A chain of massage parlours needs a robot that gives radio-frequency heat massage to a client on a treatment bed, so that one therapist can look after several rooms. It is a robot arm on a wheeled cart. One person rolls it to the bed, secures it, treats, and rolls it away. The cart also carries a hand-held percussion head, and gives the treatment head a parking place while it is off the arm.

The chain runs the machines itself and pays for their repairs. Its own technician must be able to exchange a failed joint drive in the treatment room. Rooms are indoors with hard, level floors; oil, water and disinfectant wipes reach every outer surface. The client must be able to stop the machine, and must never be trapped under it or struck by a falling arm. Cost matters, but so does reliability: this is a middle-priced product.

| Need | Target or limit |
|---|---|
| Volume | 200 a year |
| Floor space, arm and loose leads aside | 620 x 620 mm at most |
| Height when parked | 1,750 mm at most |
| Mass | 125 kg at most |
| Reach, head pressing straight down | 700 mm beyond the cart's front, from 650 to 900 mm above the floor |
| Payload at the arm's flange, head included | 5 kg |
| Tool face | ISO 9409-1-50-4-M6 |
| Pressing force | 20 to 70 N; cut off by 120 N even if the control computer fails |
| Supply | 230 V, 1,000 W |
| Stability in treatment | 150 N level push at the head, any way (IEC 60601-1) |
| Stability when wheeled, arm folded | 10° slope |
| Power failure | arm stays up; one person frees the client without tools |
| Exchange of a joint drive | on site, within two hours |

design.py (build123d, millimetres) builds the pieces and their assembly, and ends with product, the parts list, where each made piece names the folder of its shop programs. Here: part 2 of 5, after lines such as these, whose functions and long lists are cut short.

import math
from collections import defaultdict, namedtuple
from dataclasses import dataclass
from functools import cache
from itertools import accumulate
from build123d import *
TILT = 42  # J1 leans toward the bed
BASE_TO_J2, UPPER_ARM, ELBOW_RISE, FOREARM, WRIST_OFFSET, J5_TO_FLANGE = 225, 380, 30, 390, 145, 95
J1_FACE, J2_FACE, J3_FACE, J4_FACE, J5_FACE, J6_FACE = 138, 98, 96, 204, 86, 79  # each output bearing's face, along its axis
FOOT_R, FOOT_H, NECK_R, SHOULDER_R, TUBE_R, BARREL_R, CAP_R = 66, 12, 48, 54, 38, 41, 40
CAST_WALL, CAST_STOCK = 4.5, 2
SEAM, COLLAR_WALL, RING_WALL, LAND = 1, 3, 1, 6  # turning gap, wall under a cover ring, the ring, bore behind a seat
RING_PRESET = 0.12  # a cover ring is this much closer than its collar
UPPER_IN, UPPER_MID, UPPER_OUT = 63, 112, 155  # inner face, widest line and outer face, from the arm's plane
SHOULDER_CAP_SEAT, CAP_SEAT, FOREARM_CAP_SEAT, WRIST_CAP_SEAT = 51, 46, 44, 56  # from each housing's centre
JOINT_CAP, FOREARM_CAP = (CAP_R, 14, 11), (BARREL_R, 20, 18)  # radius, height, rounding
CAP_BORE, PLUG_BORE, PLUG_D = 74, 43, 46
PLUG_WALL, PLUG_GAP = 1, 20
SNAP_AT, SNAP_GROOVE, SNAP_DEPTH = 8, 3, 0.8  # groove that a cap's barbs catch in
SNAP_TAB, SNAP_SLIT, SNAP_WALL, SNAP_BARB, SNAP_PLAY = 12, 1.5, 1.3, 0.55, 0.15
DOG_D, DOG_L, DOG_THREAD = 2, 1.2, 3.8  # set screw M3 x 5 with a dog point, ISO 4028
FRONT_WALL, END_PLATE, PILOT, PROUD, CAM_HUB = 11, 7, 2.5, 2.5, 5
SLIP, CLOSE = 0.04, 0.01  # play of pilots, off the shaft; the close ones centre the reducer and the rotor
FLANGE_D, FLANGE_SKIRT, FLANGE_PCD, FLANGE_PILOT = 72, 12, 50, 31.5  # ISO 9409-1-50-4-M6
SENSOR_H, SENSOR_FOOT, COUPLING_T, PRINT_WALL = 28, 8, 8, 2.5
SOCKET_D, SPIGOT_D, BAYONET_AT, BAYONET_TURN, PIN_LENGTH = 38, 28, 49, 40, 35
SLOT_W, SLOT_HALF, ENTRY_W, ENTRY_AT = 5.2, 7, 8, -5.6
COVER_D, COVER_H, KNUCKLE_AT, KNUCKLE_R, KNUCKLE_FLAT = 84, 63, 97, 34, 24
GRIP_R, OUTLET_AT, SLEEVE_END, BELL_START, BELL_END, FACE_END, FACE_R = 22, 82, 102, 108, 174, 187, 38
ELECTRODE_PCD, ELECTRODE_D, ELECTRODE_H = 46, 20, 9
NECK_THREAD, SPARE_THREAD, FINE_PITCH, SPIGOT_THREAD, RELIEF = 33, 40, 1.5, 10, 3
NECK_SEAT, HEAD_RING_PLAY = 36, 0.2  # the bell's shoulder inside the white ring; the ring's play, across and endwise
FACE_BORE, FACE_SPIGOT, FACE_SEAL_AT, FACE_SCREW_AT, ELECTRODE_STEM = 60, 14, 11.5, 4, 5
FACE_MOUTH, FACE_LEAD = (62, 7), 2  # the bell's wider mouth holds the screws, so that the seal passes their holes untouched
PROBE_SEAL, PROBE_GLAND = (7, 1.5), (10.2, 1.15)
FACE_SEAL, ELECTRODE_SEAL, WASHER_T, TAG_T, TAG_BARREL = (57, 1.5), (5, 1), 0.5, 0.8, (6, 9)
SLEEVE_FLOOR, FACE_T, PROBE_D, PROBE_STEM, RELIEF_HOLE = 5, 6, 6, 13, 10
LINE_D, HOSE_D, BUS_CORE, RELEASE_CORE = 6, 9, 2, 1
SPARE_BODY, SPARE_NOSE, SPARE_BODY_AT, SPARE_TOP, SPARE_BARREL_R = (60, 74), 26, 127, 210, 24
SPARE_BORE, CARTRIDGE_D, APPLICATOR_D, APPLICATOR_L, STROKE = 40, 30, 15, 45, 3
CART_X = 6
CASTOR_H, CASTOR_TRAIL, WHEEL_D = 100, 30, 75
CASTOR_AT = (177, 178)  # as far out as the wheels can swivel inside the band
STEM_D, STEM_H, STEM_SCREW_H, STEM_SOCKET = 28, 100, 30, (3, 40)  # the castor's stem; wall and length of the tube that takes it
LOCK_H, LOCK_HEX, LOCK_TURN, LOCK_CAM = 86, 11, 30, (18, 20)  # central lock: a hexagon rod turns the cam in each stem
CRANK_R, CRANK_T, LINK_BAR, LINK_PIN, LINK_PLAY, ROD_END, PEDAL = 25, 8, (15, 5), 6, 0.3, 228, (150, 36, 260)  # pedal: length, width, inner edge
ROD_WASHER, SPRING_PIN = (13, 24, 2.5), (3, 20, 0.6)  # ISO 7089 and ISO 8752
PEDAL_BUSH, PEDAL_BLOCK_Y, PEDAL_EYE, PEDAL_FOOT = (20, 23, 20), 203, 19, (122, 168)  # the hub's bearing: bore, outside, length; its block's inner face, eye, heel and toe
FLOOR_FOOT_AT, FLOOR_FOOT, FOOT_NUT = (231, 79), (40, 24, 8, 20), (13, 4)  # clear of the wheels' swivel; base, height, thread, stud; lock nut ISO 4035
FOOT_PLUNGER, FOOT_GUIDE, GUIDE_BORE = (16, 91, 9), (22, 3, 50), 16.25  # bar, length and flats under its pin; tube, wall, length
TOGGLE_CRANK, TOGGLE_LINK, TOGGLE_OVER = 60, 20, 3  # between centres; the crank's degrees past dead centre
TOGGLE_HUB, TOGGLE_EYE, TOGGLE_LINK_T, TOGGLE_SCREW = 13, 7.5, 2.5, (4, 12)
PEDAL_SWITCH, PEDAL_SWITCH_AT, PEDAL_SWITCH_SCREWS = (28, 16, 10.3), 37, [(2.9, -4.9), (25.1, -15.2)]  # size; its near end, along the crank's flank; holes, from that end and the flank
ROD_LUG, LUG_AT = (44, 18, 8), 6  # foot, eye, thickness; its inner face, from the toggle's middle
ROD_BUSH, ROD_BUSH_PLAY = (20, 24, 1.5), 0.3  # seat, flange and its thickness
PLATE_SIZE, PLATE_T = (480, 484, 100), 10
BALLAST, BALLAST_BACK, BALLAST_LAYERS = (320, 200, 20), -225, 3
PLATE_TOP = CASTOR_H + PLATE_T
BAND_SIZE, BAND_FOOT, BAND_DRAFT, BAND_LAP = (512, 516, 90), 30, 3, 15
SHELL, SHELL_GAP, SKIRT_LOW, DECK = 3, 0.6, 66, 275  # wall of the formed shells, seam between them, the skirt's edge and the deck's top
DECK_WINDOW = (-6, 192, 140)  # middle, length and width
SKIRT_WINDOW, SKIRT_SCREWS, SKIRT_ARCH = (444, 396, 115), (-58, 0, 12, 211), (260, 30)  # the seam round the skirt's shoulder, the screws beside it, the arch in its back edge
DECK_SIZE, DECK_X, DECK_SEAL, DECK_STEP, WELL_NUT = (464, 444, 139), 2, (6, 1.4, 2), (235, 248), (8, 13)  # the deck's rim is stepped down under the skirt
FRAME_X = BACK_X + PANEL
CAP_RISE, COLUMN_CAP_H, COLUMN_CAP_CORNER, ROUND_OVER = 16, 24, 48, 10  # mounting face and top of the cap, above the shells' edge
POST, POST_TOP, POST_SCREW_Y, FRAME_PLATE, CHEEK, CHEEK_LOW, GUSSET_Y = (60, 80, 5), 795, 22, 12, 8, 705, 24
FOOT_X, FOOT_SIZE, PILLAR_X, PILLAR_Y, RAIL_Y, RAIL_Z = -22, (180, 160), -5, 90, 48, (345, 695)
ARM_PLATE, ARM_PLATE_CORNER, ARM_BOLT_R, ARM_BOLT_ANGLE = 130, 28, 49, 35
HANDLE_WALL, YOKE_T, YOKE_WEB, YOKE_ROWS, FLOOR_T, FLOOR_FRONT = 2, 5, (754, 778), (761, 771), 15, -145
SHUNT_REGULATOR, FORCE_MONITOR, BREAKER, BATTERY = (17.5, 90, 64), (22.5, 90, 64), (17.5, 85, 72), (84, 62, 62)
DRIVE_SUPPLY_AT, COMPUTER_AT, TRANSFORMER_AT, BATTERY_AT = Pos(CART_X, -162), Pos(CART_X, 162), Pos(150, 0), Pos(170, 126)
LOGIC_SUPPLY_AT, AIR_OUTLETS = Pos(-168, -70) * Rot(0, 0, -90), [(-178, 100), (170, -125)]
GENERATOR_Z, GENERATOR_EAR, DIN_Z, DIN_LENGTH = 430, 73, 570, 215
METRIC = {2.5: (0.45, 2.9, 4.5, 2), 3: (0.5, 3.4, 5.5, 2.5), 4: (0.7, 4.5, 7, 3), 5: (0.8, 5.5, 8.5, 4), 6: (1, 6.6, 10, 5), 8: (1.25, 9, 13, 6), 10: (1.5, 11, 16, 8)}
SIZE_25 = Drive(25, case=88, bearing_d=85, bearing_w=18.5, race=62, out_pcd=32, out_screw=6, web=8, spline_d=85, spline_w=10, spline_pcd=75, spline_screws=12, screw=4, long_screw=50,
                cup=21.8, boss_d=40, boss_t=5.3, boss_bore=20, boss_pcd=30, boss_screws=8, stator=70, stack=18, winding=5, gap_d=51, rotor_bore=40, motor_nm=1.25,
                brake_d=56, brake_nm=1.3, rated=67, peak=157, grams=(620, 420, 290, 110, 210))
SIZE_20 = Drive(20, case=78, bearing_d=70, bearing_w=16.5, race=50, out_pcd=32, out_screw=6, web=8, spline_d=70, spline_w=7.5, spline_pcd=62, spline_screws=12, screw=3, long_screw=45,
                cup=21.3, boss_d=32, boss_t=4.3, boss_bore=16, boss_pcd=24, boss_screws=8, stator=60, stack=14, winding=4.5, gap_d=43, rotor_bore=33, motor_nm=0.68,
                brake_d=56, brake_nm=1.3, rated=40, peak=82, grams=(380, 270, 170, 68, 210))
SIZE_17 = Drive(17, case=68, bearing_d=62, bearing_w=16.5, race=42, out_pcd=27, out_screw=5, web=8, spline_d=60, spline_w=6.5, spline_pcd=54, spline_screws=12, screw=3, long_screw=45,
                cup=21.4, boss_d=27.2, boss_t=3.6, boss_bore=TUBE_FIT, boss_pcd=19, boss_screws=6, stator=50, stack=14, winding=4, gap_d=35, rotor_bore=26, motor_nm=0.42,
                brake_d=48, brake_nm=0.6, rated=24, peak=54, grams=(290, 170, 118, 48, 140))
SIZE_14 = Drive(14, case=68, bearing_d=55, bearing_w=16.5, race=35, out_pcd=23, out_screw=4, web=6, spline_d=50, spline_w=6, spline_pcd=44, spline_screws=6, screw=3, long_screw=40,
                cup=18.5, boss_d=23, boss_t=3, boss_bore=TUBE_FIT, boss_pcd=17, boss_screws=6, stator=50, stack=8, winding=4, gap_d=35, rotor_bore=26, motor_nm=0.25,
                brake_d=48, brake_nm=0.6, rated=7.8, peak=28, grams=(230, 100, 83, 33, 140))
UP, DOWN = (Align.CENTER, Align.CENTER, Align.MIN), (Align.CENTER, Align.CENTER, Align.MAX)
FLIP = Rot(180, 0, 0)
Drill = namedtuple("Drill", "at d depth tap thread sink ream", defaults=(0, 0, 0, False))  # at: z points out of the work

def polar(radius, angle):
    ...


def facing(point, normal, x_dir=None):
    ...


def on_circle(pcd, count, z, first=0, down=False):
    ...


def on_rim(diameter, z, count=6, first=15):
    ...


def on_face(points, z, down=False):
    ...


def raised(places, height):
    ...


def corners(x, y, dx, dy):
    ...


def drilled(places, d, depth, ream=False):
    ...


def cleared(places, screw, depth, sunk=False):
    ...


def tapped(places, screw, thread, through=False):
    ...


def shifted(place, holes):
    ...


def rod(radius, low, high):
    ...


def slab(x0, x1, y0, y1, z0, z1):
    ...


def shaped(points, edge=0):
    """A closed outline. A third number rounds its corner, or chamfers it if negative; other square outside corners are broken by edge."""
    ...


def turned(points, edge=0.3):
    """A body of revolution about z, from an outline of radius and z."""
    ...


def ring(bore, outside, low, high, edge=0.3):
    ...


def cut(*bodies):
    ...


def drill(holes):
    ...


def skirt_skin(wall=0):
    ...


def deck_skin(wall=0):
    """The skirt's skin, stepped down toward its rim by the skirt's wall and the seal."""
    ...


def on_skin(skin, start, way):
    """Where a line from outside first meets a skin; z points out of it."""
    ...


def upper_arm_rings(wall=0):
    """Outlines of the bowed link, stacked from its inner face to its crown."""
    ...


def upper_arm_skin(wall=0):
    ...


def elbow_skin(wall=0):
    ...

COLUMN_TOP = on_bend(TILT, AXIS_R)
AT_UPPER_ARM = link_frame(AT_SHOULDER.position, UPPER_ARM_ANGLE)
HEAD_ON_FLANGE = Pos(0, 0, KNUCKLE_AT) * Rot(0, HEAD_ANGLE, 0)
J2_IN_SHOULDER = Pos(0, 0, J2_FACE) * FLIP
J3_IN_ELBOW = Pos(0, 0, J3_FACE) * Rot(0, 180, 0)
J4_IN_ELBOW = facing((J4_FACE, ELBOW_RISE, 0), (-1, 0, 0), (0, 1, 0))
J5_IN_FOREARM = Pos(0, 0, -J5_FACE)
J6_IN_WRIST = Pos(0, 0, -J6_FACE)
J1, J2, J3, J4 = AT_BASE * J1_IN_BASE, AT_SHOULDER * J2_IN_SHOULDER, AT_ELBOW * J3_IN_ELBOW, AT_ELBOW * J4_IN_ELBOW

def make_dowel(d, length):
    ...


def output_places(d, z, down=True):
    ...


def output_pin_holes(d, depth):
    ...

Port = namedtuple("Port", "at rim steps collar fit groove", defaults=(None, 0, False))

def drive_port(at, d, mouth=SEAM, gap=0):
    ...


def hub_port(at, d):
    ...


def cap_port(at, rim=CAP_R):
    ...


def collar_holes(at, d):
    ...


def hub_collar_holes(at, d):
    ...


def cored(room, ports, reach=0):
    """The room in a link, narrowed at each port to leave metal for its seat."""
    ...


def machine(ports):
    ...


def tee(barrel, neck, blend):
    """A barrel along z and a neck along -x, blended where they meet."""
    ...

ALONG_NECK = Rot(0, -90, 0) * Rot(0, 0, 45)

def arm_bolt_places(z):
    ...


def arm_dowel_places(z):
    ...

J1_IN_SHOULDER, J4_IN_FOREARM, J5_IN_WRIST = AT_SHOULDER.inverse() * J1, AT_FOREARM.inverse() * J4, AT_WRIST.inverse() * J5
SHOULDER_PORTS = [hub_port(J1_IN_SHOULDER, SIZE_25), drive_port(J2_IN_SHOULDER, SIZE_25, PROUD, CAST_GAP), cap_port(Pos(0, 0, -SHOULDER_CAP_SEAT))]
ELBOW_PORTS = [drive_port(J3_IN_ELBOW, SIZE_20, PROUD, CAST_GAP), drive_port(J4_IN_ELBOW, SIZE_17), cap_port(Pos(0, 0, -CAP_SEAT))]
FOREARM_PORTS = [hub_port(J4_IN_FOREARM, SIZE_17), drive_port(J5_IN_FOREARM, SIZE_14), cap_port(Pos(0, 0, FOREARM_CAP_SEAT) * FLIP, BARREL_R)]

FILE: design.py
WRIST_PORTS = [hub_port(J5_IN_WRIST, SIZE_14), drive_port(J6_IN_WRIST, SIZE_14, FLANGE_SKIRT + SEAM), cap_port(Pos(0, 0, WRIST_CAP_SEAT) * FLIP)]
SHOULDER_HOLES = hub_collar_holes(J1_IN_SHOULDER, SIZE_25) + collar_holes(J2_IN_SHOULDER, SIZE_25)
RING_SCREWS = [on_rim(SIZE_17.case + 2 * COLLAR_WALL, z, 1, 260)[0] for z in (4.5, 11.5)]  # hold one end of the forearm's cover ring
ELBOW_HOLES = collar_holes(J3_IN_ELBOW, SIZE_20) + collar_holes(J4_IN_ELBOW, SIZE_17) + shifted(J4_IN_ELBOW, tapped(RING_SCREWS, 2.5, COLLAR_WALL + 0.2, through=True))
FOREARM_CLIPS = [Pos(-96, 0, 0) * Rot(-25, 0, 0) * Pos(0, 0, TUBE_R), Pos(0, BARREL_R, -38) * Rot(-90, 0, 0)]
FOREARM_HOLES = hub_collar_holes(J4_IN_FOREARM, SIZE_17) + collar_holes(J5_IN_FOREARM, SIZE_14) + tapped(FOREARM_CLIPS, 3, 9.5, through=True)
WRIST_HOLES = hub_collar_holes(J5_IN_WRIST, SIZE_14) + collar_holes(J6_IN_WRIST, SIZE_14)


@cache
def shoulder_body(wall=0):
    """A neck that swells into a ball, with J2's snout to one side and the cap's boss to the other. Open ends carry their machining stock."""
    length, ball, neck = BASE_TO_J2 - J1_FACE + CAST_STOCK, SHOULDER_R - wall, NECK_R - wall
    with BuildPart() as bulb:
        with BuildSketch(Plane.XZ):
            with BuildLine():
                crown = CenterArc((0, 0), ball, -90, 96)
                Polyline(crown @ 1, (neck, 62), (neck, length), (0, length), crown @ 0)
            make_face()
        revolve(axis=Axis.Z)
    low, high = -SHOULDER_CAP_SEAT - CAST_STOCK, J2_FACE - PROUD + CAST_STOCK
    cross = turned([(0, low), (CAP_R - wall, low), (CAP_R - wall, 0), (neck, 0), (neck, high), (0, high)], 0)
    return tee(cross, ALONG_NECK * bulb.solid(), 0)


@cache
def elbow_body(wall=0):
    snout, top = ELBOW_PORTS[0].rim - wall, J3_FACE - PROUD + CAST_STOCK
    cross = [(0, -CAP_SEAT - CAST_STOCK), (CAP_R - wall, -CAP_SEAT - CAST_STOCK), (CAP_R + 2 - wall, 0), (snout + 2.5, 0), (snout, top), (0, top)]
    with BuildPart() as body:
        add(elbow_skin(wall))
        add(turned(cross, 0))
    return body.solid()


@cache
def forearm_body(wall=0):
    low, high, r = -J5_FACE + SEAM - CAST_STOCK, FOREARM_CAP_SEAT + CAST_STOCK, BARREL_R - wall
    barrel = turned([(0, low), (TUBE_R - wall, low), (TUBE_R - wall, SIZE_14.collar - J5_FACE), (r, -FOREARM_CAP_SEAT), (r, high), (0, high)], 0)
    return tee(barrel, ALONG_NECK * rod(TUBE_R - wall, 0, FOREARM - J4_FACE + CAST_STOCK), 5 * (not wall))


@cache
def wrist_body(wall=0):
    low, high, r = -J6_FACE + FLANGE_SKIRT + SEAM - CAST_STOCK, WRIST_CAP_SEAT + CAST_STOCK, CAP_R - wall
    barrel = turned([(0, low), (TUBE_R - wall, low), (TUBE_R - wall, SIZE_14.collar - J6_FACE), (r, -TUBE_R - 4), (r, high), (0, high)], 0)
    return tee(barrel, ALONG_NECK * rod(TUBE_R - wall, 0, WRIST_OFFSET - J5_FACE + CAST_STOCK), 3.5 * (not wall))


def cast_link(body, ports, holes):
    with BuildPart() as link:
        add(body())
        cut(cored(body(CAST_WALL), ports))
        machine(ports)
        drill(holes)
    return link.part


def make_shoulder():
    return cast_link(shoulder_body, SHOULDER_PORTS, SHOULDER_HOLES)


def make_elbow():
    return cast_link(elbow_body, ELBOW_PORTS, ELBOW_HOLES)


def make_forearm():
    return cast_link(forearm_body, FOREARM_PORTS, FOREARM_HOLES)


def make_wrist():
    return cast_link(wrist_body, WRIST_PORTS, WRIST_HOLES)


# The upper arm's ends cup the snouts of shoulder and elbow, and bolt straight to the output bearings.
UPPER_ENDS = [(0, J2_FACE, SIZE_25, AT_UPPER_ARM.inverse() * J2), (UPPER_ARM, J3_FACE, SIZE_20, AT_UPPER_ARM.inverse() * J3)]
WEB_BORE = 20
CUP_PORTS = [Port(Pos(x, 0, UPPER_IN), d.case / 2 + 10, [(d.case + 9, face - PROUD + 0.7 - UPPER_IN), (d.race, face - UPPER_IN), (WEB_BORE, face + d.web + CAST_STOCK - UPPER_IN)], fit=d.race) for x, face, d, _ in UPPER_ENDS]
PLUG_PORTS = [Port(Pos(x, 0, UPPER_OUT - 2) * FLIP, PLUG_D / 2 - 0.3, [(PLUG_BORE, UPPER_OUT - 2 - face - d.web)], groove=True) for x, face, d, _ in UPPER_ENDS]


def on_upper_arm(level, spot):
    """A place on the link's skin, by ring and point: z square to the skin, x along the link toward the elbow."""
    rings = upper_arm_rings()
    along = rings[level][spot - 1] - rings[level][spot + 1]
    return facing(rings[level][spot], (rings[level + 1][spot] - rings[level - 1][spot]).cross(along), along)


UPPER_ARM_CLIPS = [on_upper_arm(level, spot) for level, spot in ((8, 42), (9, 34), (8, 28))]
UPPER_ARM_HOLES = [hole for _, _, d, at in UPPER_ENDS for hole in shifted(at, cleared(output_places(d, 0, down=False), d.out_screw, d.web) + output_pin_holes(d, 5))]
SPARE_CLIP_SEATS = [on_upper_arm(level, spot) for level, spot in ((10, 31), (11, 36), (11, 40))]  # screws close them
UPPER_ARM_CLIP_HOLES = tapped(UPPER_ARM_CLIPS + SPARE_CLIP_SEATS, 3, 7, through=True)


def upper_arm_room():
    with BuildPart() as room:
        add(upper_arm_skin(CAST_WALL))
        for x, face, d, _ in UPPER_ENDS:
            cut(Pos(x, 0, 0) * rod(d.case / 2 + 10, 0, face + d.web + CAST_STOCK), Pos(x, 0, 0) * rod(PLUG_BORE / 2 + 5, UPPER_OUT - 15, UPPER_OUT))
    return room.solid()


def make_upper_arm():
    with BuildPart() as link:
        add(upper_arm_skin())
        cut(upper_arm_room())
        machine(CUP_PORTS + PLUG_PORTS)
        drill(UPPER_ARM_HOLES + UPPER_ARM_CLIP_HOLES)
    return link.part


SNAP_TIP = 0.3 - SNAP_AT - SNAP_GROOVE


def barbed(r):
    """A tab's outside from root to tip: it leads in at 16 degrees, and a blade under the rim prises it out over 45."""
    return [(r, 0), (r, -SNAP_AT), (r + SNAP_BARB, -SNAP_AT - SNAP_BARB), (r + SNAP_BARB, -SNAP_AT - 0.8), (r, SNAP_TIP)]


def snap_skirt():
    """A short spigot with four barbed tabs that stand in windows of it."""
    r, tip = CAP_BORE / 2 - SNAP_PLAY, SNAP_TIP
    tab = turned([*barbed(r), (r - SNAP_WALL, tip), (r - SNAP_WALL - 0.25, 0)], 0) & slab(0, CAP_BORE, -SNAP_TAB / 2, SNAP_TAB / 2, tip, 0)
    with BuildPart() as skirt:
        add(turned([(r - 4, 0), (r, 0), (r - 0.2, tip, -0.4), (r - 4, tip)], 0))
        with PolarLocations(r, 4):
            Box(14, SNAP_TAB + 2 * SNAP_SLIT, -tip, align=DOWN, mode=Mode.SUBTRACT)
        with PolarLocations(0, 4):
            add(tab)
    return skirt.part


def cap_room(height, corner, low):
    r = CAP_BORE / 2 - SNAP_PLAY - SNAP_WALL - 0.2
    return turned([(0, low), (r - low / 50, low), (r - (height - 3) / 50, height - 3, corner - 5), (0, height - 3)], 0)


def make_cap(radius, height, corner):
    with BuildPart() as cap:
        add(turned([(0, height), (radius - height / 40, height, corner), (radius, 0), (0, 0)], 0))
        add(snap_skirt())
        cut(cap_room(height, corner, -SNAP_AT - SNAP_GROOVE))
    return cap.part


def make_joint_cap():
    return make_cap(*JOINT_CAP)


def make_forearm_cap():
    return make_cap(*FOREARM_CAP)


def make_arm_plug(badge=False):
    """Closes the hole through which the output screws are driven; the shoulder's has a raised rim for the badge."""
    rim, r = PLUG_D / 2, PLUG_BORE / 2 - SNAP_PLAY
    top = [(0, 2), (rim - 3, 2), (rim - 3, 3), (rim, 3, 0.8)] if badge else [(0, 2), (rim, 2, -0.2)]
    with BuildPart() as plug:
        add(turned([*top, (rim, 0), *barbed(r), (r - PLUG_WALL, SNAP_TIP), (r - PLUG_WALL, -PLUG_WALL), (0, -PLUG_WALL)], 0))
        with BuildSketch(Plane.XY.offset(-PLUG_WALL)):  # leaves four tabs
            Rectangle(PLUG_D, PLUG_GAP)
            Rectangle(PLUG_GAP, PLUG_D)
        extrude(amount=SNAP_TIP, mode=Mode.SUBTRACT)
    return plug.part


def make_cover_ring(d, low, screws=()):
    """A split ring that springs round the collar, over the radial screws and the turning gap."""
    r = d.case / 2 + COLLAR_WALL
    grip, outside = r - RING_PRESET, r + RING_WALL + 0.1
    inside = [(grip, SEAM + 1), (r + 0.2, SEAM), (r + 0.2, low + 0.4)] if low < 0 else [(grip, low + 0.4)]
    with BuildPart() as band:
        add(turned([(outside, low + 0.4), (outside, d.collar - 0.3), (grip, d.collar - 0.3), *inside], 0))
        cut(slab(-0.4, 0.4, -r - 3, 0, low, d.collar), *[at * rod(METRIC[2.5][1] / 2, -1, 2 * RING_WALL) for at in screws])
    return band.part


CLIP_EYE, CLIP_RISE = 8, 5  # the two eyes, beside the screw and above the skin


def make_line_clip():
    with BuildPart() as clip:
        with BuildSketch(Plane.YZ):
            with Locations((0, 1.5)):
                Rectangle(2 * CLIP_EYE, 3)
            with Locations((-CLIP_EYE, CLIP_RISE), (CLIP_EYE, CLIP_RISE)):
                Circle(4.8)
                Circle(3.3, mode=Mode.SUBTRACT)
                Rectangle(4.6, 6, align=(Align.CENTER, Align.MIN), mode=Mode.SUBTRACT)
        extrude(amount=4, both=True)
        Hole(METRIC[3][1] / 2)
    return clip.part


# ======== Sensor, coupling and heads
SENSOR_HOLES = tapped(on_circle(FLANGE_PCD, 4, SENSOR_H), 6, 9)
SENSOR_PLUG = Rot(0, 0, -25) * Pos(FLANGE_D / 2, 0, 14) * Rot(0, 90, 0)


def make_force_sensor():
    """Both faces ISO 9409-1-50-4-M6"""
    r, pilot = FLANGE_D / 2, FLANGE_PILOT / 2
    with BuildPart() as sensor:
        add(turned([(0, -4), (pilot - SLIP / 2, -4), (pilot - SLIP / 2, 0), (r, 0), (r, 20), (r - 3, 20), (r - 3, 21), (r, 21), (r, SENSOR_H), (pilot, SENSOR_H), (pilot, SENSOR_H - 4), (0, SENSOR_H - 4)]))
        with Locations(on_circle(FLANGE_PCD, 4, SENSOR_H, 45)):
            CounterBoreHole(3.3, 5.5, SENSOR_H - SENSOR_FOOT, SENSOR_H)
        drill(SENSOR_HOLES + drilled(on_circle(FLANGE_PCD, 1, 0, down=True), 6.05, 7))
        add(SENSOR_PLUG * rod(4.5, -1, 2.5))
    return sensor.part


COUPLING_TOP = SENSOR_H + COUPLING_T
COUPLING_SCREWS, COVER_SCREWS = on_circle(FLANGE_PCD, 4, COUPLING_TOP), on_circle(60, 2, COUPLING_TOP, 45)
COUPLING_ON_FLANGE = Rot(0, 0, -BAYONET_TURN / 2)  # its x runs through the slots' middle; the locked pin lies along the flange's x
PLUNGER, HEAD_LOCK = (on_rim(SOCKET_D, BAYONET_AT, 1, angle)[0] for angle in (90, 250))
COUPLING_HOLES = shifted(COUPLING_ON_FLANGE.inverse(), cleared(COUPLING_SCREWS, 6, COUPLING_T) + tapped(COVER_SCREWS, 3, COUPLING_T, through=True) + tapped([PLUNGER, HEAD_LOCK], 5, 6, through=True))


def make_coupling():
    """Bayonet socket: the head goes in and turns until a ball plunger clicks; a screw into its spigot then takes the torque"""
    pilot = (FLANGE_PILOT - SLIP) / 2
    with BuildPart() as socket:
        add(turned([(8, SENSOR_H - 3), (pilot, SENSOR_H - 3), (pilot, SENSOR_H), (FLANGE_D / 2, SENSOR_H), (FLANGE_D / 2, COUPLING_TOP), (SOCKET_D / 2, COUPLING_TOP), (SOCKET_D / 2, COVER_H + 1),
                    (SPIGOT_D / 2, COVER_H + 1, -1), (SPIGOT_D / 2, COUPLING_TOP), (8, COUPLING_TOP)]))
        for side in (1, -1):
            with BuildSketch(Plane((0, 0, BAYONET_AT), x_dir=(0, side, 0), z_dir=(side, 0, 0))):
                SlotCenterToCenter(2 * SLOT_HALF, SLOT_W)
                SlotCenterPoint((ENTRY_AT, COVER_H / 4), (ENTRY_AT, (ENTRY_W - SLOT_W) / 2), ENTRY_W)
            extrude(amount=SOCKET_D / 2 + 1, mode=Mode.SUBTRACT)
        drill(COUPLING_HOLES)
    return socket.part


def make_ball_plunger():
    return turned([(0, -0.7), (0.8, -0.5), (1.35, 0), (2.5, 0, -0.4), (2.5, 12), (0, 12)], 0)


def make_sensor_cover():
    """Hangs on the coupling and touches nothing on the arm's side of the sensor."""
    r, post = COVER_D / 2, COVER_H - COUPLING_TOP
    with BuildPart() as cover:
        add(turned([(r - PRINT_WALL, 0.5), (r, 0.5), (r, COVER_H, 3), (SOCKET_D / 2 + 0.5, COVER_H), (SOCKET_D / 2 + 0.5, COVER_H - PRINT_WALL), (r - PRINT_WALL, COVER_H - PRINT_WALL)], 0))
        with BuildSketch(Plane.XY.offset(0.5)):
            with Locations(Rot(0, 0, 160) * Pos(r + 3, 0)):
                RectangleRounded(30, 34, 8)
            Circle(r - 1, mode=Mode.SUBTRACT)
        extrude(amount=8)  # thumb tab
        with Locations(COVER_SCREWS):
            Cylinder(5, post, align=UP)
            with Locations((0, 0, post)):
                CounterBoreHole(1.7, 3.2, post - 4, post)
        with BuildSketch(Plane(SENSOR_PLUG)):
            SlotCenterPoint((10, 0), (0, 0), 11)
        extrude(amount=10, mode=Mode.SUBTRACT)  # slips over the sensor's line
        add(HEAD_LOCK * rod(6.2, 0.5, r - SOCKET_D / 2 - 1))  # guides the head's locking screw
        cut(HEAD_LOCK * rod(4.7, 0, r))
    return cover.part


KNUCKLE_SCREWS = on_circle(20, 3, KNUCKLE_FLAT)
BAYONET_PIN = Pos(0, 0, BAYONET_AT) * Rot(0, 90, 0) * Pos(0, 0, -PIN_LENGTH / 2)
SPIGOT_R = SPIGOT_D / 2 - 0.05
KNUCKLE_HOLES = (shifted(HEAD_ON_FLANGE, tapped(KNUCKLE_SCREWS, 4, 12)) + drilled(raised([BAYONET_PIN], PIN_LENGTH / 2 + SPIGOT_R), 4.9, SPIGOT_D)
                 + drilled(raised([HEAD_LOCK], SPIGOT_R - SOCKET_D / 2), 5.1, 12.8) + drilled(raised([PLUNGER], SPIGOT_R - SOCKET_D / 2), 3, 1.5))  # the last is the detent's dimple


def knuckle_blank():
    low = BAYONET_AT - 9
    return turned([(0, low), (SPIGOT_R, low, -1.5), (SPIGOT_R, COVER_H + 1), (KNUCKLE_R, COVER_H + 1, -1), (KNUCKLE_R, KNUCKLE_AT + KNUCKLE_R, KNUCKLE_R - 1), (0, KNUCKLE_AT + KNUCKLE_R)])


def make_knuckle():
    with BuildPart() as knuckle:
        add(knuckle_blank())
        cut(HEAD_ON_FLANGE * rod(KNUCKLE_R, KNUCKLE_FLAT, 2 * KNUCKLE_R))
        drill(KNUCKLE_HOLES)
    return knuckle.part


def make_bayonet_pin():
    """ISO 8740: the lips of its three grooves bite into the acetal."""
    with BuildPart() as pin:
        add(make_dowel(5, PIN_LENGTH))
        with PolarLocations(2.5, 3):
            Box(0.5, 0.5, PIN_LENGTH, rotation=(0, 0, 45), align=UP, mode=Mode.SUBTRACT)
    return pin.part


HEAD_OUTLET = Rot(0, 0, 15) * Pos(GRIP_R, 0, OUTLET_AT) * Rot(0, 90, 0)
SLEEVE_HOLES = cleared([at * FLIP for at in KNUCKLE_SCREWS], 4, SLEEVE_FLOOR) + drilled([HEAD_OUTLET], RELIEF_HOLE, 9)


def make_head_sleeve():
    core, floor = (NECK_THREAD - FINE_PITCH) / 2, KNUCKLE_FLAT + SLEEVE_FLOOR
    with BuildPart() as sleeve:
        add(turned([(5, KNUCKLE_FLAT, 0), (26, KNUCKLE_FLAT), (33.5, KNUCKLE_FLAT - 8), (36, KNUCKLE_FLAT - 8), (36, KNUCKLE_FLAT, 4), (25, 46, 40), (GRIP_R, 76, 60), (GRIP_R, SLEEVE_END),
                    *threaded_mouth(NECK_THREAD, SLEEVE_END)[:-1], (core, floor), (5, floor, 0)]))
        drill(SLEEVE_HOLES)
    return sleeve.part


def make_head_ring():
    """Captive on the bell's shoulder; the thread does not clamp it."""
    bore = (NECK_SEAT + HEAD_RING_PLAY) / 2
    return turned([(bore, SLEEVE_END), (GRIP_R + 1, SLEEVE_END, 1.5), (GRIP_R + 1, BELL_START, 1.5), (bore, BELL_START)])


def threaded_spigot(thread, shoulder):
    """Outline of a fine thread with its relief, from the tip up to the shoulder."""
    r = thread / 2
    return [(r, shoulder - SPIGOT_THREAD, -1), (r, shoulder - RELIEF, 0), (r - 1.2, shoulder - RELIEF), (r - 1.2, shoulder)]

def threaded_mouth(thread, mouth):
    """Outline of the bore that takes such a spigot, from the mouth down."""
    r, end = thread / 2, mouth - SPIGOT_THREAD - 2
    return [(r + 0.2, mouth), (r + 0.2, mouth - 1), (r, mouth - 1), (r, end), (r - FINE_PITCH / 2, end, 0), (r - FINE_PITCH / 2, end - 4)]


FACE_SCREWS = on_rim(FACE_MOUTH[0] - 0.1, BELL_END - FACE_SCREW_AT, 4, 0)
BELL_HOLES = tapped(raised(FACE_SCREWS, 5), 3, 5.5, through=True)


def make_head_bell():
    """Its shoulder seats on the sleeve, metal on metal, so that the thread stays tight warm and cold."""
    mouth, step, neck = FACE_MOUTH[0] / 2, BELL_END - FACE_MOUTH[1], BELL_START + HEAD_RING_PLAY
    with BuildPart() as bell:
        add(turned([(11, BELL_START - SPIGOT_THREAD - 6), *threaded_spigot(NECK_THREAD, SLEEVE_END), (NECK_SEAT / 2, SLEEVE_END), (NECK_SEAT / 2, neck), (19, neck), (19, 130, 36),
                    (36, 160, 22), (36, BELL_END), (mouth, BELL_END, -0.5), (mouth, step), (FACE_BORE / 2, step - FACE_LEAD), (FACE_BORE / 2, BELL_END - FACE_SPIGOT - 1), (11, 128)]))
        drill(BELL_HOLES)
    return bell.part


ELECTRODE_PLACES = [Rot(0, 0, 60 * k) * Pos(ELECTRODE_PCD / 2, 0, FACE_END) for k in range(6)]
TAG_PLACES = [at * FLIP for at in raised(ELECTRODE_PLACES, -FACE_T - WASHER_T)]
FACE_HOLES = [Drill(at, ELECTRODE_STEM, FACE_T, sink=7.8) for at in ELECTRODE_PLACES] + drilled(FACE_SCREWS, DOG_D, DOG_L + 0.5)  # the countersinks take the electrodes' O-rings


def make_head_face():
    """Wired while it is off, then pushed straight into the bell, so that no lead is twisted. Four dog points hold it, in blind holes on the wet side of its seal"""
    room, spigot, root, seal, low = FACE_BORE / 2 - 3, (FACE_BORE - 0.1) / 2, FACE_BORE / 2 - 0.8 * FACE_SEAL[1], BELL_END - FACE_SEAL_AT, BELL_END - FACE_SPIGOT
    neck, step, bore, gland, floor = (FACE_MOUTH[0] - 0.1) / 2, BELL_END - FACE_MOUTH[1] + 0.3, PROBE_D / 2 + 0.05, PROBE_GLAND[0] / 2, FACE_END - PROBE_GLAND[1]
    with BuildPart() as face:
        add(turned([(bore, FACE_END - FACE_T, 0), (room, FACE_END - FACE_T), (room, low), (spigot, low, -0.5), (spigot, seal - 1, 0), (root, seal - 1), (root, seal + 1), (spigot, seal + 1, 0),
                    (spigot, step), (neck, step), (neck, BELL_END), (FACE_R, BELL_END), (FACE_R, FACE_END, 3), (gland, FACE_END, 0), (gland, floor), (bore, floor, 0)]))
        drill(FACE_HOLES)
    return face.part


ELECTRODE_HOLES = tapped([Pos(0, 0, -FACE_T) * FLIP], 3, 6)


def make_electrode():
    """Its stem passes the face, so that the screw clamps the lead's tag on steel alone"""
    stem = (ELECTRODE_STEM - SLIP) / 2
    with BuildPart() as electrode:
        add(turned([(0, -FACE_T), (stem, -FACE_T, -0.2), (stem, 0), (ELECTRODE_D / 2, 0), (ELECTRODE_D / 2, ELECTRODE_H, 4), (0, ELECTRODE_H)]))
        drill(ELECTRODE_HOLES)
    return electrode.part


def make_electrode_tag():
    reach, height = TAG_BARREL
    with BuildPart() as tag:
        add([ring(3.2, 5.6, 0, TAG_T, 0), slab(-reach, -2, -1.2, 1.2, 0, TAG_T), Pos(-reach, 0) * rod(1.8, 0, height)])
    return tag.part


def make_skin_probe():
    return turned([(0, -PROBE_STEM), (PROBE_D / 2, -PROBE_STEM), (PROBE_D / 2, 0), (PROBE_D, 0), (PROBE_D, ELECTRODE_H, 3), (0, ELECTRODE_H)], 0)


def make_strain_relief():
    r = RELIEF_HOLE / 2 + 0.25  # the hole squeezes it onto the line
    return turned([(LINE_D / 2, -6), (r, -6, -0.5), (r, 1), (r + 1.25, 1), (r + 1.25, 3), (r, 3), (r - 1.25, 12), (LINE_D / 2, 12)], 0)


# The spare head is a percussion head for use by hand; z runs up from its tip.
NOSE_HOLES = drilled(on_rim(2 * SPARE_BARREL_R, SPARE_NOSE - 6, 8, 22.5), 4, 1.5)  # for a pin spanner


def make_spare_nose():
    bore = APPLICATOR_D / 2 + 0.2
    with BuildPart() as nose:
        add(turned([(bore, STROKE), (SPARE_BARREL_R, STROKE, 10), (SPARE_BARREL_R, SPARE_NOSE), *threaded_mouth(SPARE_THREAD, SPARE_NOSE), (bore, SPARE_NOSE - SPIGOT_THREAD - 6)]))
        drill(NOSE_HOLES)
    return nose.part


def make_spare_barrel():
    bore, spigot, top = CARTRIDGE_D / 2 + 0.1, (SPARE_BORE - 0.1) / 2, SPARE_BODY_AT + 15
    return turned([(bore, SPARE_NOSE - SPIGOT_THREAD), *threaded_spigot(SPARE_THREAD, SPARE_NOSE), (SPARE_BARREL_R, SPARE_NOSE), (SPARE_BARREL_R, SPARE_BODY_AT), (spigot, SPARE_BODY_AT),
                   (spigot, top), (bore, top)])


def make_cartridge():
    """Holds coil, striker and return spring; the applicator slides in its nose, between two stops"""
    bore, guide, coil, stop = APPLICATOR_D / 2 + 0.05, CARTRIDGE_D / 2, SPARE_BORE / 2 - 0.2, APPLICATOR_L + STROKE
    return turned([(0, stop), (bore + 3, stop), (bore + 3, APPLICATOR_L - 5), (bore, APPLICATOR_L - 5), (bore, 13), (guide, 13), (guide, SPARE_BODY_AT + 15), (coil, SPARE_BODY_AT + 15),
                   (coil, SPARE_TOP), (0, SPARE_TOP)])


def make_applicator():
    r = APPLICATOR_D / 2
    return turned([(0, 0), (r, 0, 3), (r, APPLICATOR_L - 5), (r + 2.5, APPLICATOR_L - 5), (r + 2.5, APPLICATOR_L), (0, APPLICATOR_L)])


SPARE_CAP_SCREWS = on_circle(50, 2, SPARE_TOP, 90)
SPARE_BODY_HOLES = tapped(SPARE_CAP_SCREWS, 3, 8)


def spare_body_section():
    with BuildSketch() as section:
        RectangleRounded(*SPARE_BODY, 8)
        with GridLocations(SPARE_BODY[0], 8, 2, 7):
            SlotOverall(10, 4, mode=Mode.SUBTRACT)  # cooling ribs
        Circle(SPARE_BORE / 2, mode=Mode.SUBTRACT)
    return section.sketch


def make_spare_body():
    with BuildPart() as body:
        extrude(Pos(0, 0, SPARE_BODY_AT) * spare_body_section(), SPARE_TOP - SPARE_BODY_AT)
        drill(SPARE_BODY_HOLES)
    return body.part


SPOUT = Plane(Rot(0, 0, -30) * Pos(0, 0, SPARE_TOP + 6.5) * Plane.XZ.location)
SPOUT_WAY = [(14, 0), (46, 0), (58, -34)]
SPOUT_MOUTH = SPOUT.location * facing(SPOUT_WAY[2], Vector(SPOUT_WAY[2]) - SPOUT_WAY[1])


def make_cord_grip():
    return ring(5, 8, -10, 0, 0)


def make_spare_cap():
    with BuildPart() as cap:
        add(turned([(0, SPARE_TOP + 10), (17, SPARE_TOP + 10), (17, SPARE_TOP), (30, SPARE_TOP), (30, SPARE_TOP + 13, 4), (0, SPARE_TOP + 13)], 0))
        with BuildLine(SPOUT) as way:
            FilletPolyline(*SPOUT_WAY, radius=16)
        for radius, mode in ((5.5, Mode.ADD), (2.6, Mode.SUBTRACT)):
            with BuildSketch(Plane(way.line @ 0, z_dir=way.line % 0)):
                Circle(radius)
            sweep(path=way.line, mode=mode)
        with Locations([at * Pos(0, 0, 13) for at in SPARE_CAP_SCREWS]):
            CounterBoreHole(1.7, 3.1, 9, 13)
        cut(SPOUT_MOUTH * rod(3.85, -10, 1))  # squeezes the cord grip
    return cap.part


# ======== Cart: chassis and frame
def plate(sketch, thickness, holes=()):
    with BuildPart() as part:
        extrude(sketch, thickness)
        if holes:
            drill(holes)
    return part.part


CASTOR_SPOTS, FOOT_SPOTS, PILLAR_SPOTS = corners(CART_X, 0, *CASTOR_AT), corners(FOOT_X, 0, 75, 62), corners(PILLAR_X, 0, 40, PILLAR_Y)
FLOOR_FOOT_SPOTS = [(FLOOR_FOOT_AT[0], side * FLOOR_FOOT_AT[1]) for side in (-1, 1)]
BALLAST_SPOTS = [(-150, 25), (80, -70), (80, 70)]
PEDAL_BLOCK_SCREWS = on_face([(x, PEDAL_BLOCK_Y + PEDAL_BUSH[2] / 2) for x in (PEDAL_FOOT[0] + 10, PEDAL_FOOT[1] - 12)], 0, down=True)
BAND_SPOTS = corners(CART_X, 0, (PLATE_SIZE[0] - BAND_LAP) / 2, 130)
COMPUTER_EARS, FAN_EARS, BATTERY_EARS = corners(0, 0, 97, 40), corners(0, 0, 35.75, 35.75), [(side * (BATTERY[0] / 2 + 7), 0) for side in (-1, 1)]
DRIVE_SUPPLY_HOLES, LOGIC_SUPPLY_HOLES = tapped(on_face(corners(0, 0, 75, 25), 0, True), 4, 4.5), tapped(on_face(corners(0, 0, 52.5, 38.5), 0, True), 3, 4.5)
BASE_HOLES = (tapped(on_face(BALLAST_SPOTS, PLATE_T), 10, PLATE_T, True) + tapped(on_face(FOOT_SPOTS, PLATE_T) + [TRANSFORMER_AT * Pos(0, 0, PLATE_T)], 8, PLATE_T, True)
              + tapped(on_face(BAND_SPOTS, PLATE_T), 4, PLATE_T, True) + shifted(COMPUTER_AT, tapped(on_face(COMPUTER_EARS, PLATE_T), 4, PLATE_T, True))
              + tapped(on_face(PILLAR_SPOTS, PLATE_T), 6, PLATE_T, True)
              + shifted(BATTERY_AT, tapped(on_face(BATTERY_EARS, PLATE_T), 4, PLATE_T, True)) + cleared(PEDAL_BLOCK_SCREWS, 8, PLATE_T)
              + shifted(DRIVE_SUPPLY_AT, cleared([hole.at for hole in DRIVE_SUPPLY_HOLES], 4, PLATE_T)) + shifted(LOGIC_SUPPLY_AT, cleared([hole.at for hole in LOGIC_SUPPLY_HOLES], 3, PLATE_T)))


def base_plate_sketch():
    with BuildSketch() as outline:
        with Locations((CART_X, 0)):
            RectangleRounded(*PLATE_SIZE)
        with Locations(CASTOR_SPOTS):
            Circle(STEM_D / 2 + 0.2, mode=Mode.SUBTRACT)
        with Locations(FLOOR_FOOT_SPOTS):
            Circle(FOOT_PLUNGER[0] / 2 + 0.5, mode=Mode.SUBTRACT)
        with Locations(AIR_OUTLETS), GridLocations(20, 0, 4, 1):
            SlotOverall(56, 10, rotation=90, mode=Mode.SUBTRACT)  # the air comes down the column, and leaves here past the units
    return outline.sketch


def make_base_plate():
    return plate(base_plate_sketch(), PLATE_T, BASE_HOLES)


STEM_SCREW = on_rim(STEM_D + 2 * STEM_SOCKET[0], STEM_SCREW_H, 1, 0)
STEM_SOCKET_HOLES = cleared(STEM_SCREW, 6, STEM_SOCKET[0] + 1)


def make_stem_socket():
    """Welded on the base plate, over a mandrel through the plate's hole."""
    wall, length = STEM_SOCKET
    with BuildPart() as tube:
        add(ring(STEM_D, STEM_D + 2 * wall, PLATE_T, PLATE_T + length, 0))
        drill(STEM_SOCKET_HOLES)
    return tube.part


# The central lock, drawn locked. Each rod lies along its z, across the cart; a link joins the two cranks, and the pedal's rear pad frees all four castors.
REAR_ROD, FRONT_ROD = (Pos(CART_X + side * CASTOR_AT[0], 0, CASTOR_H + LOCK_H) * Rot(-90, 0, 0) * Rot(0, 0, LOCK_TURN / 2) for side in (-1, 1))
ROD_STOP = CASTOR_AT[1] + STEM_D / 2 + ROD_WASHER[2] + LINK_PLAY
CRANK_EYE = Pos(0, CRANK_R, -ROD_STOP) * FLIP
LINK_AT, CLIP_AT = CRANK_T + LINK_PLAY, CRANK_T + LINK_BAR[1] + 2 * LINK_PLAY
ROD_PIN = Pos(0, LOCK_HEX / 2, ROD_STOP + SPRING_PIN[0] / 2) * Rot(-90, 0, 0)
LOCK_ROD_HOLES, PEDAL_ROD_HOLES = drilled([ROD_PIN], SPRING_PIN[0], LOCK_HEX), tapped([Pos(0, 0, ROD_END)], 6, 14)
ROD_TAIL = ROD_STOP + CRANK_T + 4
CRANK_HOLES = drilled([Pos(0, CRANK_R, CRANK_T)], LINK_PIN, CRANK_T)
LINK_HOLES = drilled([facing((0, LINK_BAR[1] / 2, z), (0, 1, 0)) for z in (0, 2 * CASTOR_AT[0])], LINK_PIN, LINK_BAR[1])


def hexagon(flats, low, high):
    with BuildPart() as bar:
        with BuildSketch(Plane.XY.offset(low)):
            RegularPolygon(flats / 2, 6, major_radius=False)
        extrude(amount=high - low)
    return bar.solid()


def make_lock_rod():
    with BuildPart() as bar:
        add(hexagon(LOCK_HEX, -ROD_TAIL, ROD_TAIL))
        drill(LOCK_ROD_HOLES)
    return bar.part


def make_pedal_rod():
    """Quenched and tempered bar without a cross hole: it takes a whole tread's torque to the cam's stop. The pedal's hub holds it endwise."""
    with BuildPart() as bar:
        add(hexagon(LOCK_HEX, -ROD_TAIL, ROD_END))
        drill(PEDAL_ROD_HOLES)
    return bar.part


AT_PEDAL_BLOCK = Pos(0, PEDAL_BLOCK_Y + PEDAL_BUSH[2], PLATE_TOP) * Rot(90, 0, 0)
PEDAL_AXIS = Pos(FRONT_ROD.position.X, FRONT_ROD.position.Z - PLATE_TOP)
PEDAL_BLOCK_HOLES = (drilled(raised([PEDAL_AXIS], PEDAL_BUSH[2]), *PEDAL_BUSH[1:], ream=True)
                     + shifted(AT_PEDAL_BLOCK.inverse() * Pos(0, 0, PLATE_TOP), tapped(PEDAL_BLOCK_SCREWS, 8, 17)))


def pedal_block_sketch():
    (x, y, _), (heel, toe), r = PEDAL_AXIS.position, PEDAL_FOOT, PEDAL_EYE
    return shaped([(heel, 0), (toe, 0), (toe, 12, 10), (x + r, y - r, 20), (x + r, y + r, r - 1), (x - r, y + r, 20), (heel, 30, 20)])


def make_pedal_block():
    """Carries the pedal's hub just inside the skirt, so that a tread goes into the base plate."""
    return plate(pedal_block_sketch(), PEDAL_BUSH[2], PEDAL_BLOCK_HOLES)


def make_pedal_bush():
    bore, outside, length = PEDAL_BUSH
    return ring(bore, outside + 0.04, 0, length)


def lock_crank_sketch():
    with BuildSketch() as outline:
        add(shaped([(-14, -13, 10), (14, -13, 10), (8, CRANK_R + 8, 6), (-8, CRANK_R + 8, 6)]))
        RegularPolygon(LOCK_HEX / 2 + 0.1, 6, major_radius=False, mode=Mode.SUBTRACT)
    return outline.sketch


def make_lock_crank():
    return plate(lock_crank_sketch(), CRANK_T, CRANK_HOLES)


def make_lock_link():
    width, thickness = LINK_BAR
    with BuildPart() as bar:
        add(slab(-width / 2, width / 2, -thickness / 2, thickness / 2, -10, 2 * CASTOR_AT[0] + 10))
        drill(LINK_HOLES)
    return bar.part


def make_link_pin():
    r = LINK_PIN / 2 - 0.04
    return turned([(0, -2), (5, -2), (5, 0), (r, 0), (r, CLIP_AT), (2.5, CLIP_AT), (2.5, CLIP_AT + 0.75), (r, CLIP_AT + 0.75), (r, 16, -0.5), (0, 16)], 0)


def make_e_clip():
    with BuildPart() as clip:
        add(ring(5, 11, 0, 0.7, 0))
        cut(slab(-6, 0, -2.1, 2.1, 0, 0.7))
    return clip.part


def make_spring_pin():
    d, length, wall = SPRING_PIN
    with BuildPart() as pin:
        Cylinder(d / 2, length, align=DOWN)
        chamfer(pin.edges().filter_by(GeomType.CIRCLE), wall, wall / 2)
        Cylinder(d / 2 - wall, length, align=DOWN, mode=Mode.SUBTRACT)
        with Locations((0, -d / 2)):
            Box(0.36, d, length, align=DOWN, mode=Mode.SUBTRACT)
    return pin.part


# Two floor feet on the bed's side, drawn down. The pedal's rod lowers each by a toggle as it locks the castors, and lifts it as it frees them.
# The toggles stand past dead centre, so a load on the feet holds the rod against the stops of the castors' cams.
TOGGLE_REACH = FLOOR_FOOT_AT[0] - FRONT_ROD.position.X
TOGGLE_DIP = math.degrees(math.acos(TOGGLE_REACH / (TOGGLE_CRANK + TOGGLE_LINK))) + TOGGLE_OVER  # the crank's angle below level
TOGGLE_ON_ROD = TOGGLE_DIP - LOCK_TURN / 2
TOGGLE_KNEE = polar(TOGGLE_CRANK, TOGGLE_ON_ROD)
TOGGLE_CLAMP = facing((0, 0, CRANK_T / 2), (0, -1, 0))
TOGGLE_CRANK_HOLES = drilled(on_face([TOGGLE_KNEE], CRANK_T), LINK_PIN, CRANK_T) + tapped(raised([TOGGLE_CLAMP], TOGGLE_HUB), TOGGLE_SCREW[0], TOGGLE_HUB - LOCK_HEX / 2, True)
TOGGLE_LINK_HOLES = drilled(on_face([(0, 0), (TOGGLE_LINK, 0)], TOGGLE_LINK_T), LINK_PIN, TOGGLE_LINK_T)
PLUNGER_EYE, PLUNGER_THREAD = drilled([facing((0, CRANK_T / 2, 0), (0, 1, 0))], LINK_PIN, CRANK_T), tapped(on_face([(0, 0)], -FOOT_PLUNGER[1], down=True), FLOOR_FOOT[2], 17)
FOOT_GUIDE_HOLES = drilled([Pos()], GUIDE_BORE, FOOT_GUIDE[2])
# The pedal's switch lies on the left lug, along the flank of the locked crank: x runs toward the knee, y toward the crank.
AT_PEDAL_SWITCH = (FRONT_ROD * Pos(0, 0, FLOOR_FOOT_AT[1] + LUG_AT) * Rot(0, 0, TOGGLE_ON_ROD - math.degrees(math.asin((TOGGLE_HUB - TOGGLE_EYE) / TOGGLE_CRANK)))
                   * FLIP * Pos(PEDAL_SWITCH_AT, -TOGGLE_HUB))
AT_LEFT_LUG = Pos(FRONT_ROD.position.X, FLOOR_FOOT_AT[1] + LUG_AT, PLATE_TOP) * Rot(90, 180, 0)
ROD_LUG_HOLES = (drilled([Pos(0, LOCK_H - PLATE_T, ROD_LUG[2])], ROD_BUSH[0], ROD_LUG[2])
                 + shifted(AT_LEFT_LUG.inverse() * AT_PEDAL_SWITCH, tapped(on_face(PEDAL_SWITCH_SCREWS, 0), 3, ROD_LUG[2], through=True)))


def plunger_pin_z(turn=0):
    """Height of a plunger's pin, with the pedal turned so far from locked."""
    ahead, drop = polar(TOGGLE_CRANK, TOGGLE_DIP - turn)
    return CASTOR_H + LOCK_H - drop - math.sqrt(TOGGLE_LINK ** 2 - (TOGGLE_REACH - ahead) ** 2)


def toggle_crank_sketch():
    flank = math.degrees(math.acos((TOGGLE_HUB - TOGGLE_EYE) / TOGGLE_CRANK))
    hub, eye = ([Vector(at) + polar(r, TOGGLE_ON_ROD + side * flank) for side in (-1, 1)] for at, r in (((0, 0), TOGGLE_HUB), (TOGGLE_KNEE, TOGGLE_EYE)))
    with BuildSketch() as outline:
        Circle(TOGGLE_HUB)
        with Locations(TOGGLE_KNEE):
            Circle(TOGGLE_EYE)
        Polygon(hub[0], *eye, hub[1], align=None)
        RegularPolygon(LOCK_HEX / 2 + 0.1, 6, major_radius=False, mode=Mode.SUBTRACT)
    return outline.sketch


def make_toggle_crank():
    """The hexagon drives it; a screw on one flat takes up the play."""
    return plate(toggle_crank_sketch(), CRANK_T, TOGGLE_CRANK_HOLES)


def toggle_link_sketch():
    with BuildSketch() as outline, Locations((TOGGLE_LINK / 2, 0)):
        SlotCenterToCenter(TOGGLE_LINK, 2 * TOGGLE_EYE)
    return outline.sketch


def make_toggle_link():
    return plate(toggle_link_sketch(), TOGGLE_LINK_T, TOGGLE_LINK_HOLES)


def plunger_blank():
    d, length, _ = FOOT_PLUNGER
    with BuildPart() as blank:
        add(ring(0, d, -length, TOGGLE_EYE, 1))
        drill(PLUNGER_THREAD)
    return blank.part


def make_foot_plunger():
    """Slides greased in its guide; its tongue lies between the two links."""
    d, _, flats = FOOT_PLUNGER
    with BuildPart() as plunger:
        add(plunger_blank())
        with BuildSketch(Plane.XY.offset(-flats)), GridLocations(0, CRANK_T + d, 1, 2):
            Rectangle(d, d)
        extrude(amount=flats + TOGGLE_EYE, mode=Mode.SUBTRACT)
        drill(PLUNGER_EYE)
    return plunger.part


def make_foot_guide():
    """Welded under the base plate, over a mandrel through the plate's hole."""
    d, _, length = FOOT_GUIDE
    with BuildPart() as tube:
        Cylinder(d / 2, length, align=DOWN)
        drill(FOOT_GUIDE_HOLES)
    return tube.part


def rod_lug_sketch():
    foot, eye, _ = ROD_LUG
    top = LOCK_H - PLATE_T + eye
    return shaped([(-foot / 2, 0), (foot / 2, 0), (eye, top, eye - 1), (-eye, top, eye - 1)])


def make_rod_lug():
    """Stands beside a toggle, and leads its thrust from the rod into the base plate. Both lugs are welded over one mandrel, on their inner sides and ends. The left one carries the pedal's switch."""
    return plate(rod_lug_sketch(), ROD_LUG[2], ROD_LUG_HOLES)


def make_pedal_switch():
    """Drawn pressed: the crank lets its lever go as the pedal frees the feet, and the contact opens."""
    length, height, width = PEDAL_SWITCH
    with BuildPart() as switch:
        add([slab(0, length, -2 - height, -2, 0, width), slab(1, 4, -2.5, -0.4, 3, 7.5), slab(11, 13, -2.5, -0.4, 4, 6.5), slab(1, 20, -0.7, -0.1, 3, 7.5)])
        drill(cleared(on_face(PEDAL_SWITCH_SCREWS, width), 3, width))
    return switch.part


def make_rod_bush():
    """Turns with the rod; its flange is caught between crank and lug."""
    seat, flange, thickness = ROD_BUSH
    r, length = (seat - ROD_BUSH_PLAY) / 2, ROD_LUG[2]
    with BuildPart() as bush:
        add(turned([(0, -thickness), (flange / 2, -thickness), (flange / 2, 0), (r, 0), (r, length, -0.5), (0, length)], 0))
        with BuildSketch():
            RegularPolygon((LOCK_HEX + ROD_BUSH_PLAY) / 2, 6, major_radius=False)
        extrude(amount=length, both=True, mode=Mode.SUBTRACT)
        chamfer(bush.edges().filter_by(GeomType.LINE).filter_by(Plane.XY), 0.5)
    return bush.part


def ballast_sketch():
    """One corner is cut away under the rear air outlet."""
    back, front, half, (x, y) = BALLAST_BACK, BALLAST_BACK + BALLAST[0], BALLAST[1] / 2, AIR_OUTLETS[0]
    return shaped([(back, -half, 15), (front, -half, 15), (front, half, 15), (x + 40, half, 10), (x + 40, y - 32, 10), (back, y - 32, 15)])


BALLAST_HOLES = (cleared(on_face(BALLAST_SPOTS, BALLAST[2]), 10, BALLAST[2])
                 + drilled([Pos(0, 0, BALLAST[2]) * LOGIC_SUPPLY_AT * hole.at * FLIP for hole in LOGIC_SUPPLY_HOLES[:2]], 11, BALLAST[2]))  # room for two of the logic supply's screws
FOOT_HOLES = cleared(on_face(FOOT_SPOTS, FRAME_PLATE), 8, FRAME_PLATE)


def make_ballast():
    """Lies low and to the rear: with the arm stretched out any way with its payload, and the wheels turned inward, the cart stands at more than 7 degrees."""
    return plate(ballast_sketch(), BALLAST[2], BALLAST_HOLES)


def frame_foot_sketch():
    with BuildSketch() as outline, Locations((FOOT_X, 0)):
        RectangleRounded(*FOOT_SIZE, 12)
    return outline.sketch


def make_frame_foot():
    return plate(frame_foot_sketch(), FRAME_PLATE, FOOT_HOLES)


def gusset_sketch():
    return shaped([(0, 0, -10), (95, 0), (95, 12), (12, 140), (0, 140)])


def make_gusset():
    return plate(gusset_sketch(), CHEEK)


def on_post(*heights, ys=(-POST_SCREW_Y, POST_SCREW_Y)):
    return [facing((FRAME_X, y, z), (-1, 0, 0), (0, -1, 0)) for z in heights for y in ys]


CHASSIS_SCREWS, HANDLE_SCREWS = on_post(295, 720), on_post(*YOKE_ROWS)
GENERATOR_SCREWS, DIN_SCREWS, EARTH_SCREW = on_post(GENERATOR_Z - GENERATOR_EAR, GENERATOR_Z + GENERATOR_EAR), on_post(DIN_Z), on_post(325, ys=[0])
AT_POST = Pos(FRAME_X + POST[0] / 2, 0, PLATE_TOP + FRAME_PLATE)
POST_LENGTH = POST_TOP - PLATE_TOP - FRAME_PLATE
POST_HOLES = shifted(AT_POST.inverse(), tapped(CHASSIS_SCREWS + GENERATOR_SCREWS + DIN_SCREWS + EARTH_SCREW + HANDLE_SCREWS, 5, POST[2], True))


def make_post():
    depth, width, wall = POST
    with BuildPart() as post:
        with BuildSketch():
            RectangleRounded(depth, width, 2 * wall)
            RectangleRounded(depth - 2 * wall, width - 2 * wall, wall, mode=Mode.SUBTRACT)
        extrude(amount=POST_LENGTH)
        drill(POST_HOLES)
    return post.part


def cheek_sketch():
    """Seen from the side: laps the post and carries the tilted arm plate."""
    back, front = FRAME_X + 8, FRAME_X + POST[0] - 8
    rear, fore, throat = ((COLUMN_TOP * Pos(x, 0, CAP_RISE - FRAME_PLATE - drop)).position for x, drop in ((-58, 0), (58, 0), (58, 70)))
    knee = rear.Z - (rear.X - back) / math.tan(math.radians(TILT))
    return shaped([(back, CHEEK_LOW, 6), (front, CHEEK_LOW, 6), (throat.X, throat.Z, 150), (fore.X, fore.Z), (rear.X, rear.Z), (back, knee, 200)])


def make_cheek():
    return plate(cheek_sketch(), CHEEK)


CAP_SCREWS = corners(0, 0, 46, 57)
ARM_PLATE_HOLES = cleared(arm_bolt_places(0), 8, FRAME_PLATE) + drilled(arm_dowel_places(0), 5.98, FRAME_PLATE, ream=True) + cleared(on_face(CAP_SCREWS, 0, True), 3, FRAME_PLATE)


def arm_plate_sketch():
    with BuildSketch() as outline:
        RectangleRounded(ARM_PLATE, ARM_PLATE, ARM_PLATE_CORNER)
        Circle(36, mode=Mode.SUBTRACT)
    return outline.sketch


def make_arm_plate():
    return plate(arm_plate_sketch(), FRAME_PLATE, ARM_PLATE_HOLES)


PILLAR_H = DECK - SHELL - PLATE_TOP
PILLAR_HOLES = tapped([Pos(0, 0, PILLAR_H)], 5, 12)


def make_pillar():
    with BuildPart() as pillar:
        add(turned([(0, -9.5), (3, -9.5, -0.7), (3, -2, 0), (2.3, -2), (2.3, 0), (7, 0), (7, PILLAR_H), (0, PILLAR_H)]))
        drill(PILLAR_HOLES)
    return pillar.part


# ======== Cart: shells
def band_body(wall=0, low=BAND_FOOT):
    length, width, corner = BAND_SIZE
    grow = (BAND_FOOT - low) * math.tan(math.radians(BAND_DRAFT)) - wall
    with BuildPart() as tub:
        with BuildSketch(Plane((CART_X, 0, low))):
            RectangleRounded(length + 2 * grow, width + 2 * grow, corner + grow)
        extrude(amount=PLATE_TOP + SHELL - wall - low, taper=BAND_DRAFT)
        fillet(tub.edges().group_by(Axis.Z)[-1], 8 - wall)
    return tub.part


def band_window():
    with BuildSketch() as window:
        with Locations((CART_X, 0)):
            RectangleRounded(PLATE_SIZE[0] - 2 * BAND_LAP, PLATE_SIZE[1] - 2 * BAND_LAP, PLATE_SIZE[2] - BAND_LAP)
        with Locations(FLOOR_FOOT_SPOTS):
            Circle(FOOT_PLUNGER[0] / 2 + 3)
    return window.sketch


def deck_window():
    return Pos(DECK_WINDOW[0], 0) * RectangleRounded(*DECK_WINDOW[1:], 12)


BAND_HOLES, DECK_HOLES = drilled(on_face(BAND_SPOTS, PLATE_TOP + SHELL), 5, SHELL), drilled(on_face(PILLAR_SPOTS, DECK), 6, SHELL)


def make_band():
    window = Pos(0, 0, PLATE_TOP) * band_window()
    with BuildPart() as band:
        add(band_body())
        cut(band_body(SHELL))
        extrude(window, SHELL, mode=Mode.SUBTRACT)
        drill(BAND_HOLES)
    return band.part


def skirt_window(grow=0):
    length, width, corner = SKIRT_WINDOW
    return RectangleRounded(length + 2 * grow, width + 2 * grow, corner + grow)


def deck_outline():
    return Pos(DECK_X, 0) * RectangleRounded(*DECK_SIZE)


def skirt_arch():
    """In y and z."""
    width, rise = SKIRT_ARCH
    radius = (width ** 2 / 4 + rise ** 2) / (2 * rise)
    return Pos(0, SKIRT_LOW + rise - radius) * Circle(radius)


@cache
def skirt_screws():
    return [on_skin(skirt_skin(), (x, y, DECK), (0, 0, -1)) for x, y in corners(*SKIRT_SCREWS)]


def skirt_holes():
    pedal = on_skin(skirt_skin(), (FRONT_ROD * Pos(0, 0, PEDAL[2])).position, (0, -1, 0)).position
    return drilled(skirt_screws(), 5, SHELL + 1) + drilled([facing(pedal + Vector(0, 6, 0), (0, 1, 0))], 24, 18)


def deck_nut_holes():
    return drilled(raised(skirt_screws(), -SHELL - DECK_SEAL[1]), WELL_NUT[0], SHELL + 1)


def make_skirt():
    """Hangs on the deck's rim. For service it lifts over the holder's chassis, once the holder's shell and the pedal are off; no wire is undone."""
    window, arch, holes = skirt_window(), Plane.YZ * skirt_arch(), skirt_holes()
    with BuildPart() as skirt:
        add(skirt_skin())
        cut(skirt_skin(SHELL), slab(-300, 300, -300, 300, 0, SKIRT_LOW))
        extrude(window, 2 * DECK, mode=Mode.SUBTRACT)
        extrude(arch, -300, mode=Mode.SUBTRACT)
        drill(holes)
    return skirt.part


def deck_room():
    room = deck_skin(SHELL) - slab(-300, 300, -300, 300, DECK - SHELL, 2 * DECK)
    return fillet(room.faces().sort_by(Axis.Z)[-1].edges(), SHELL - 1)
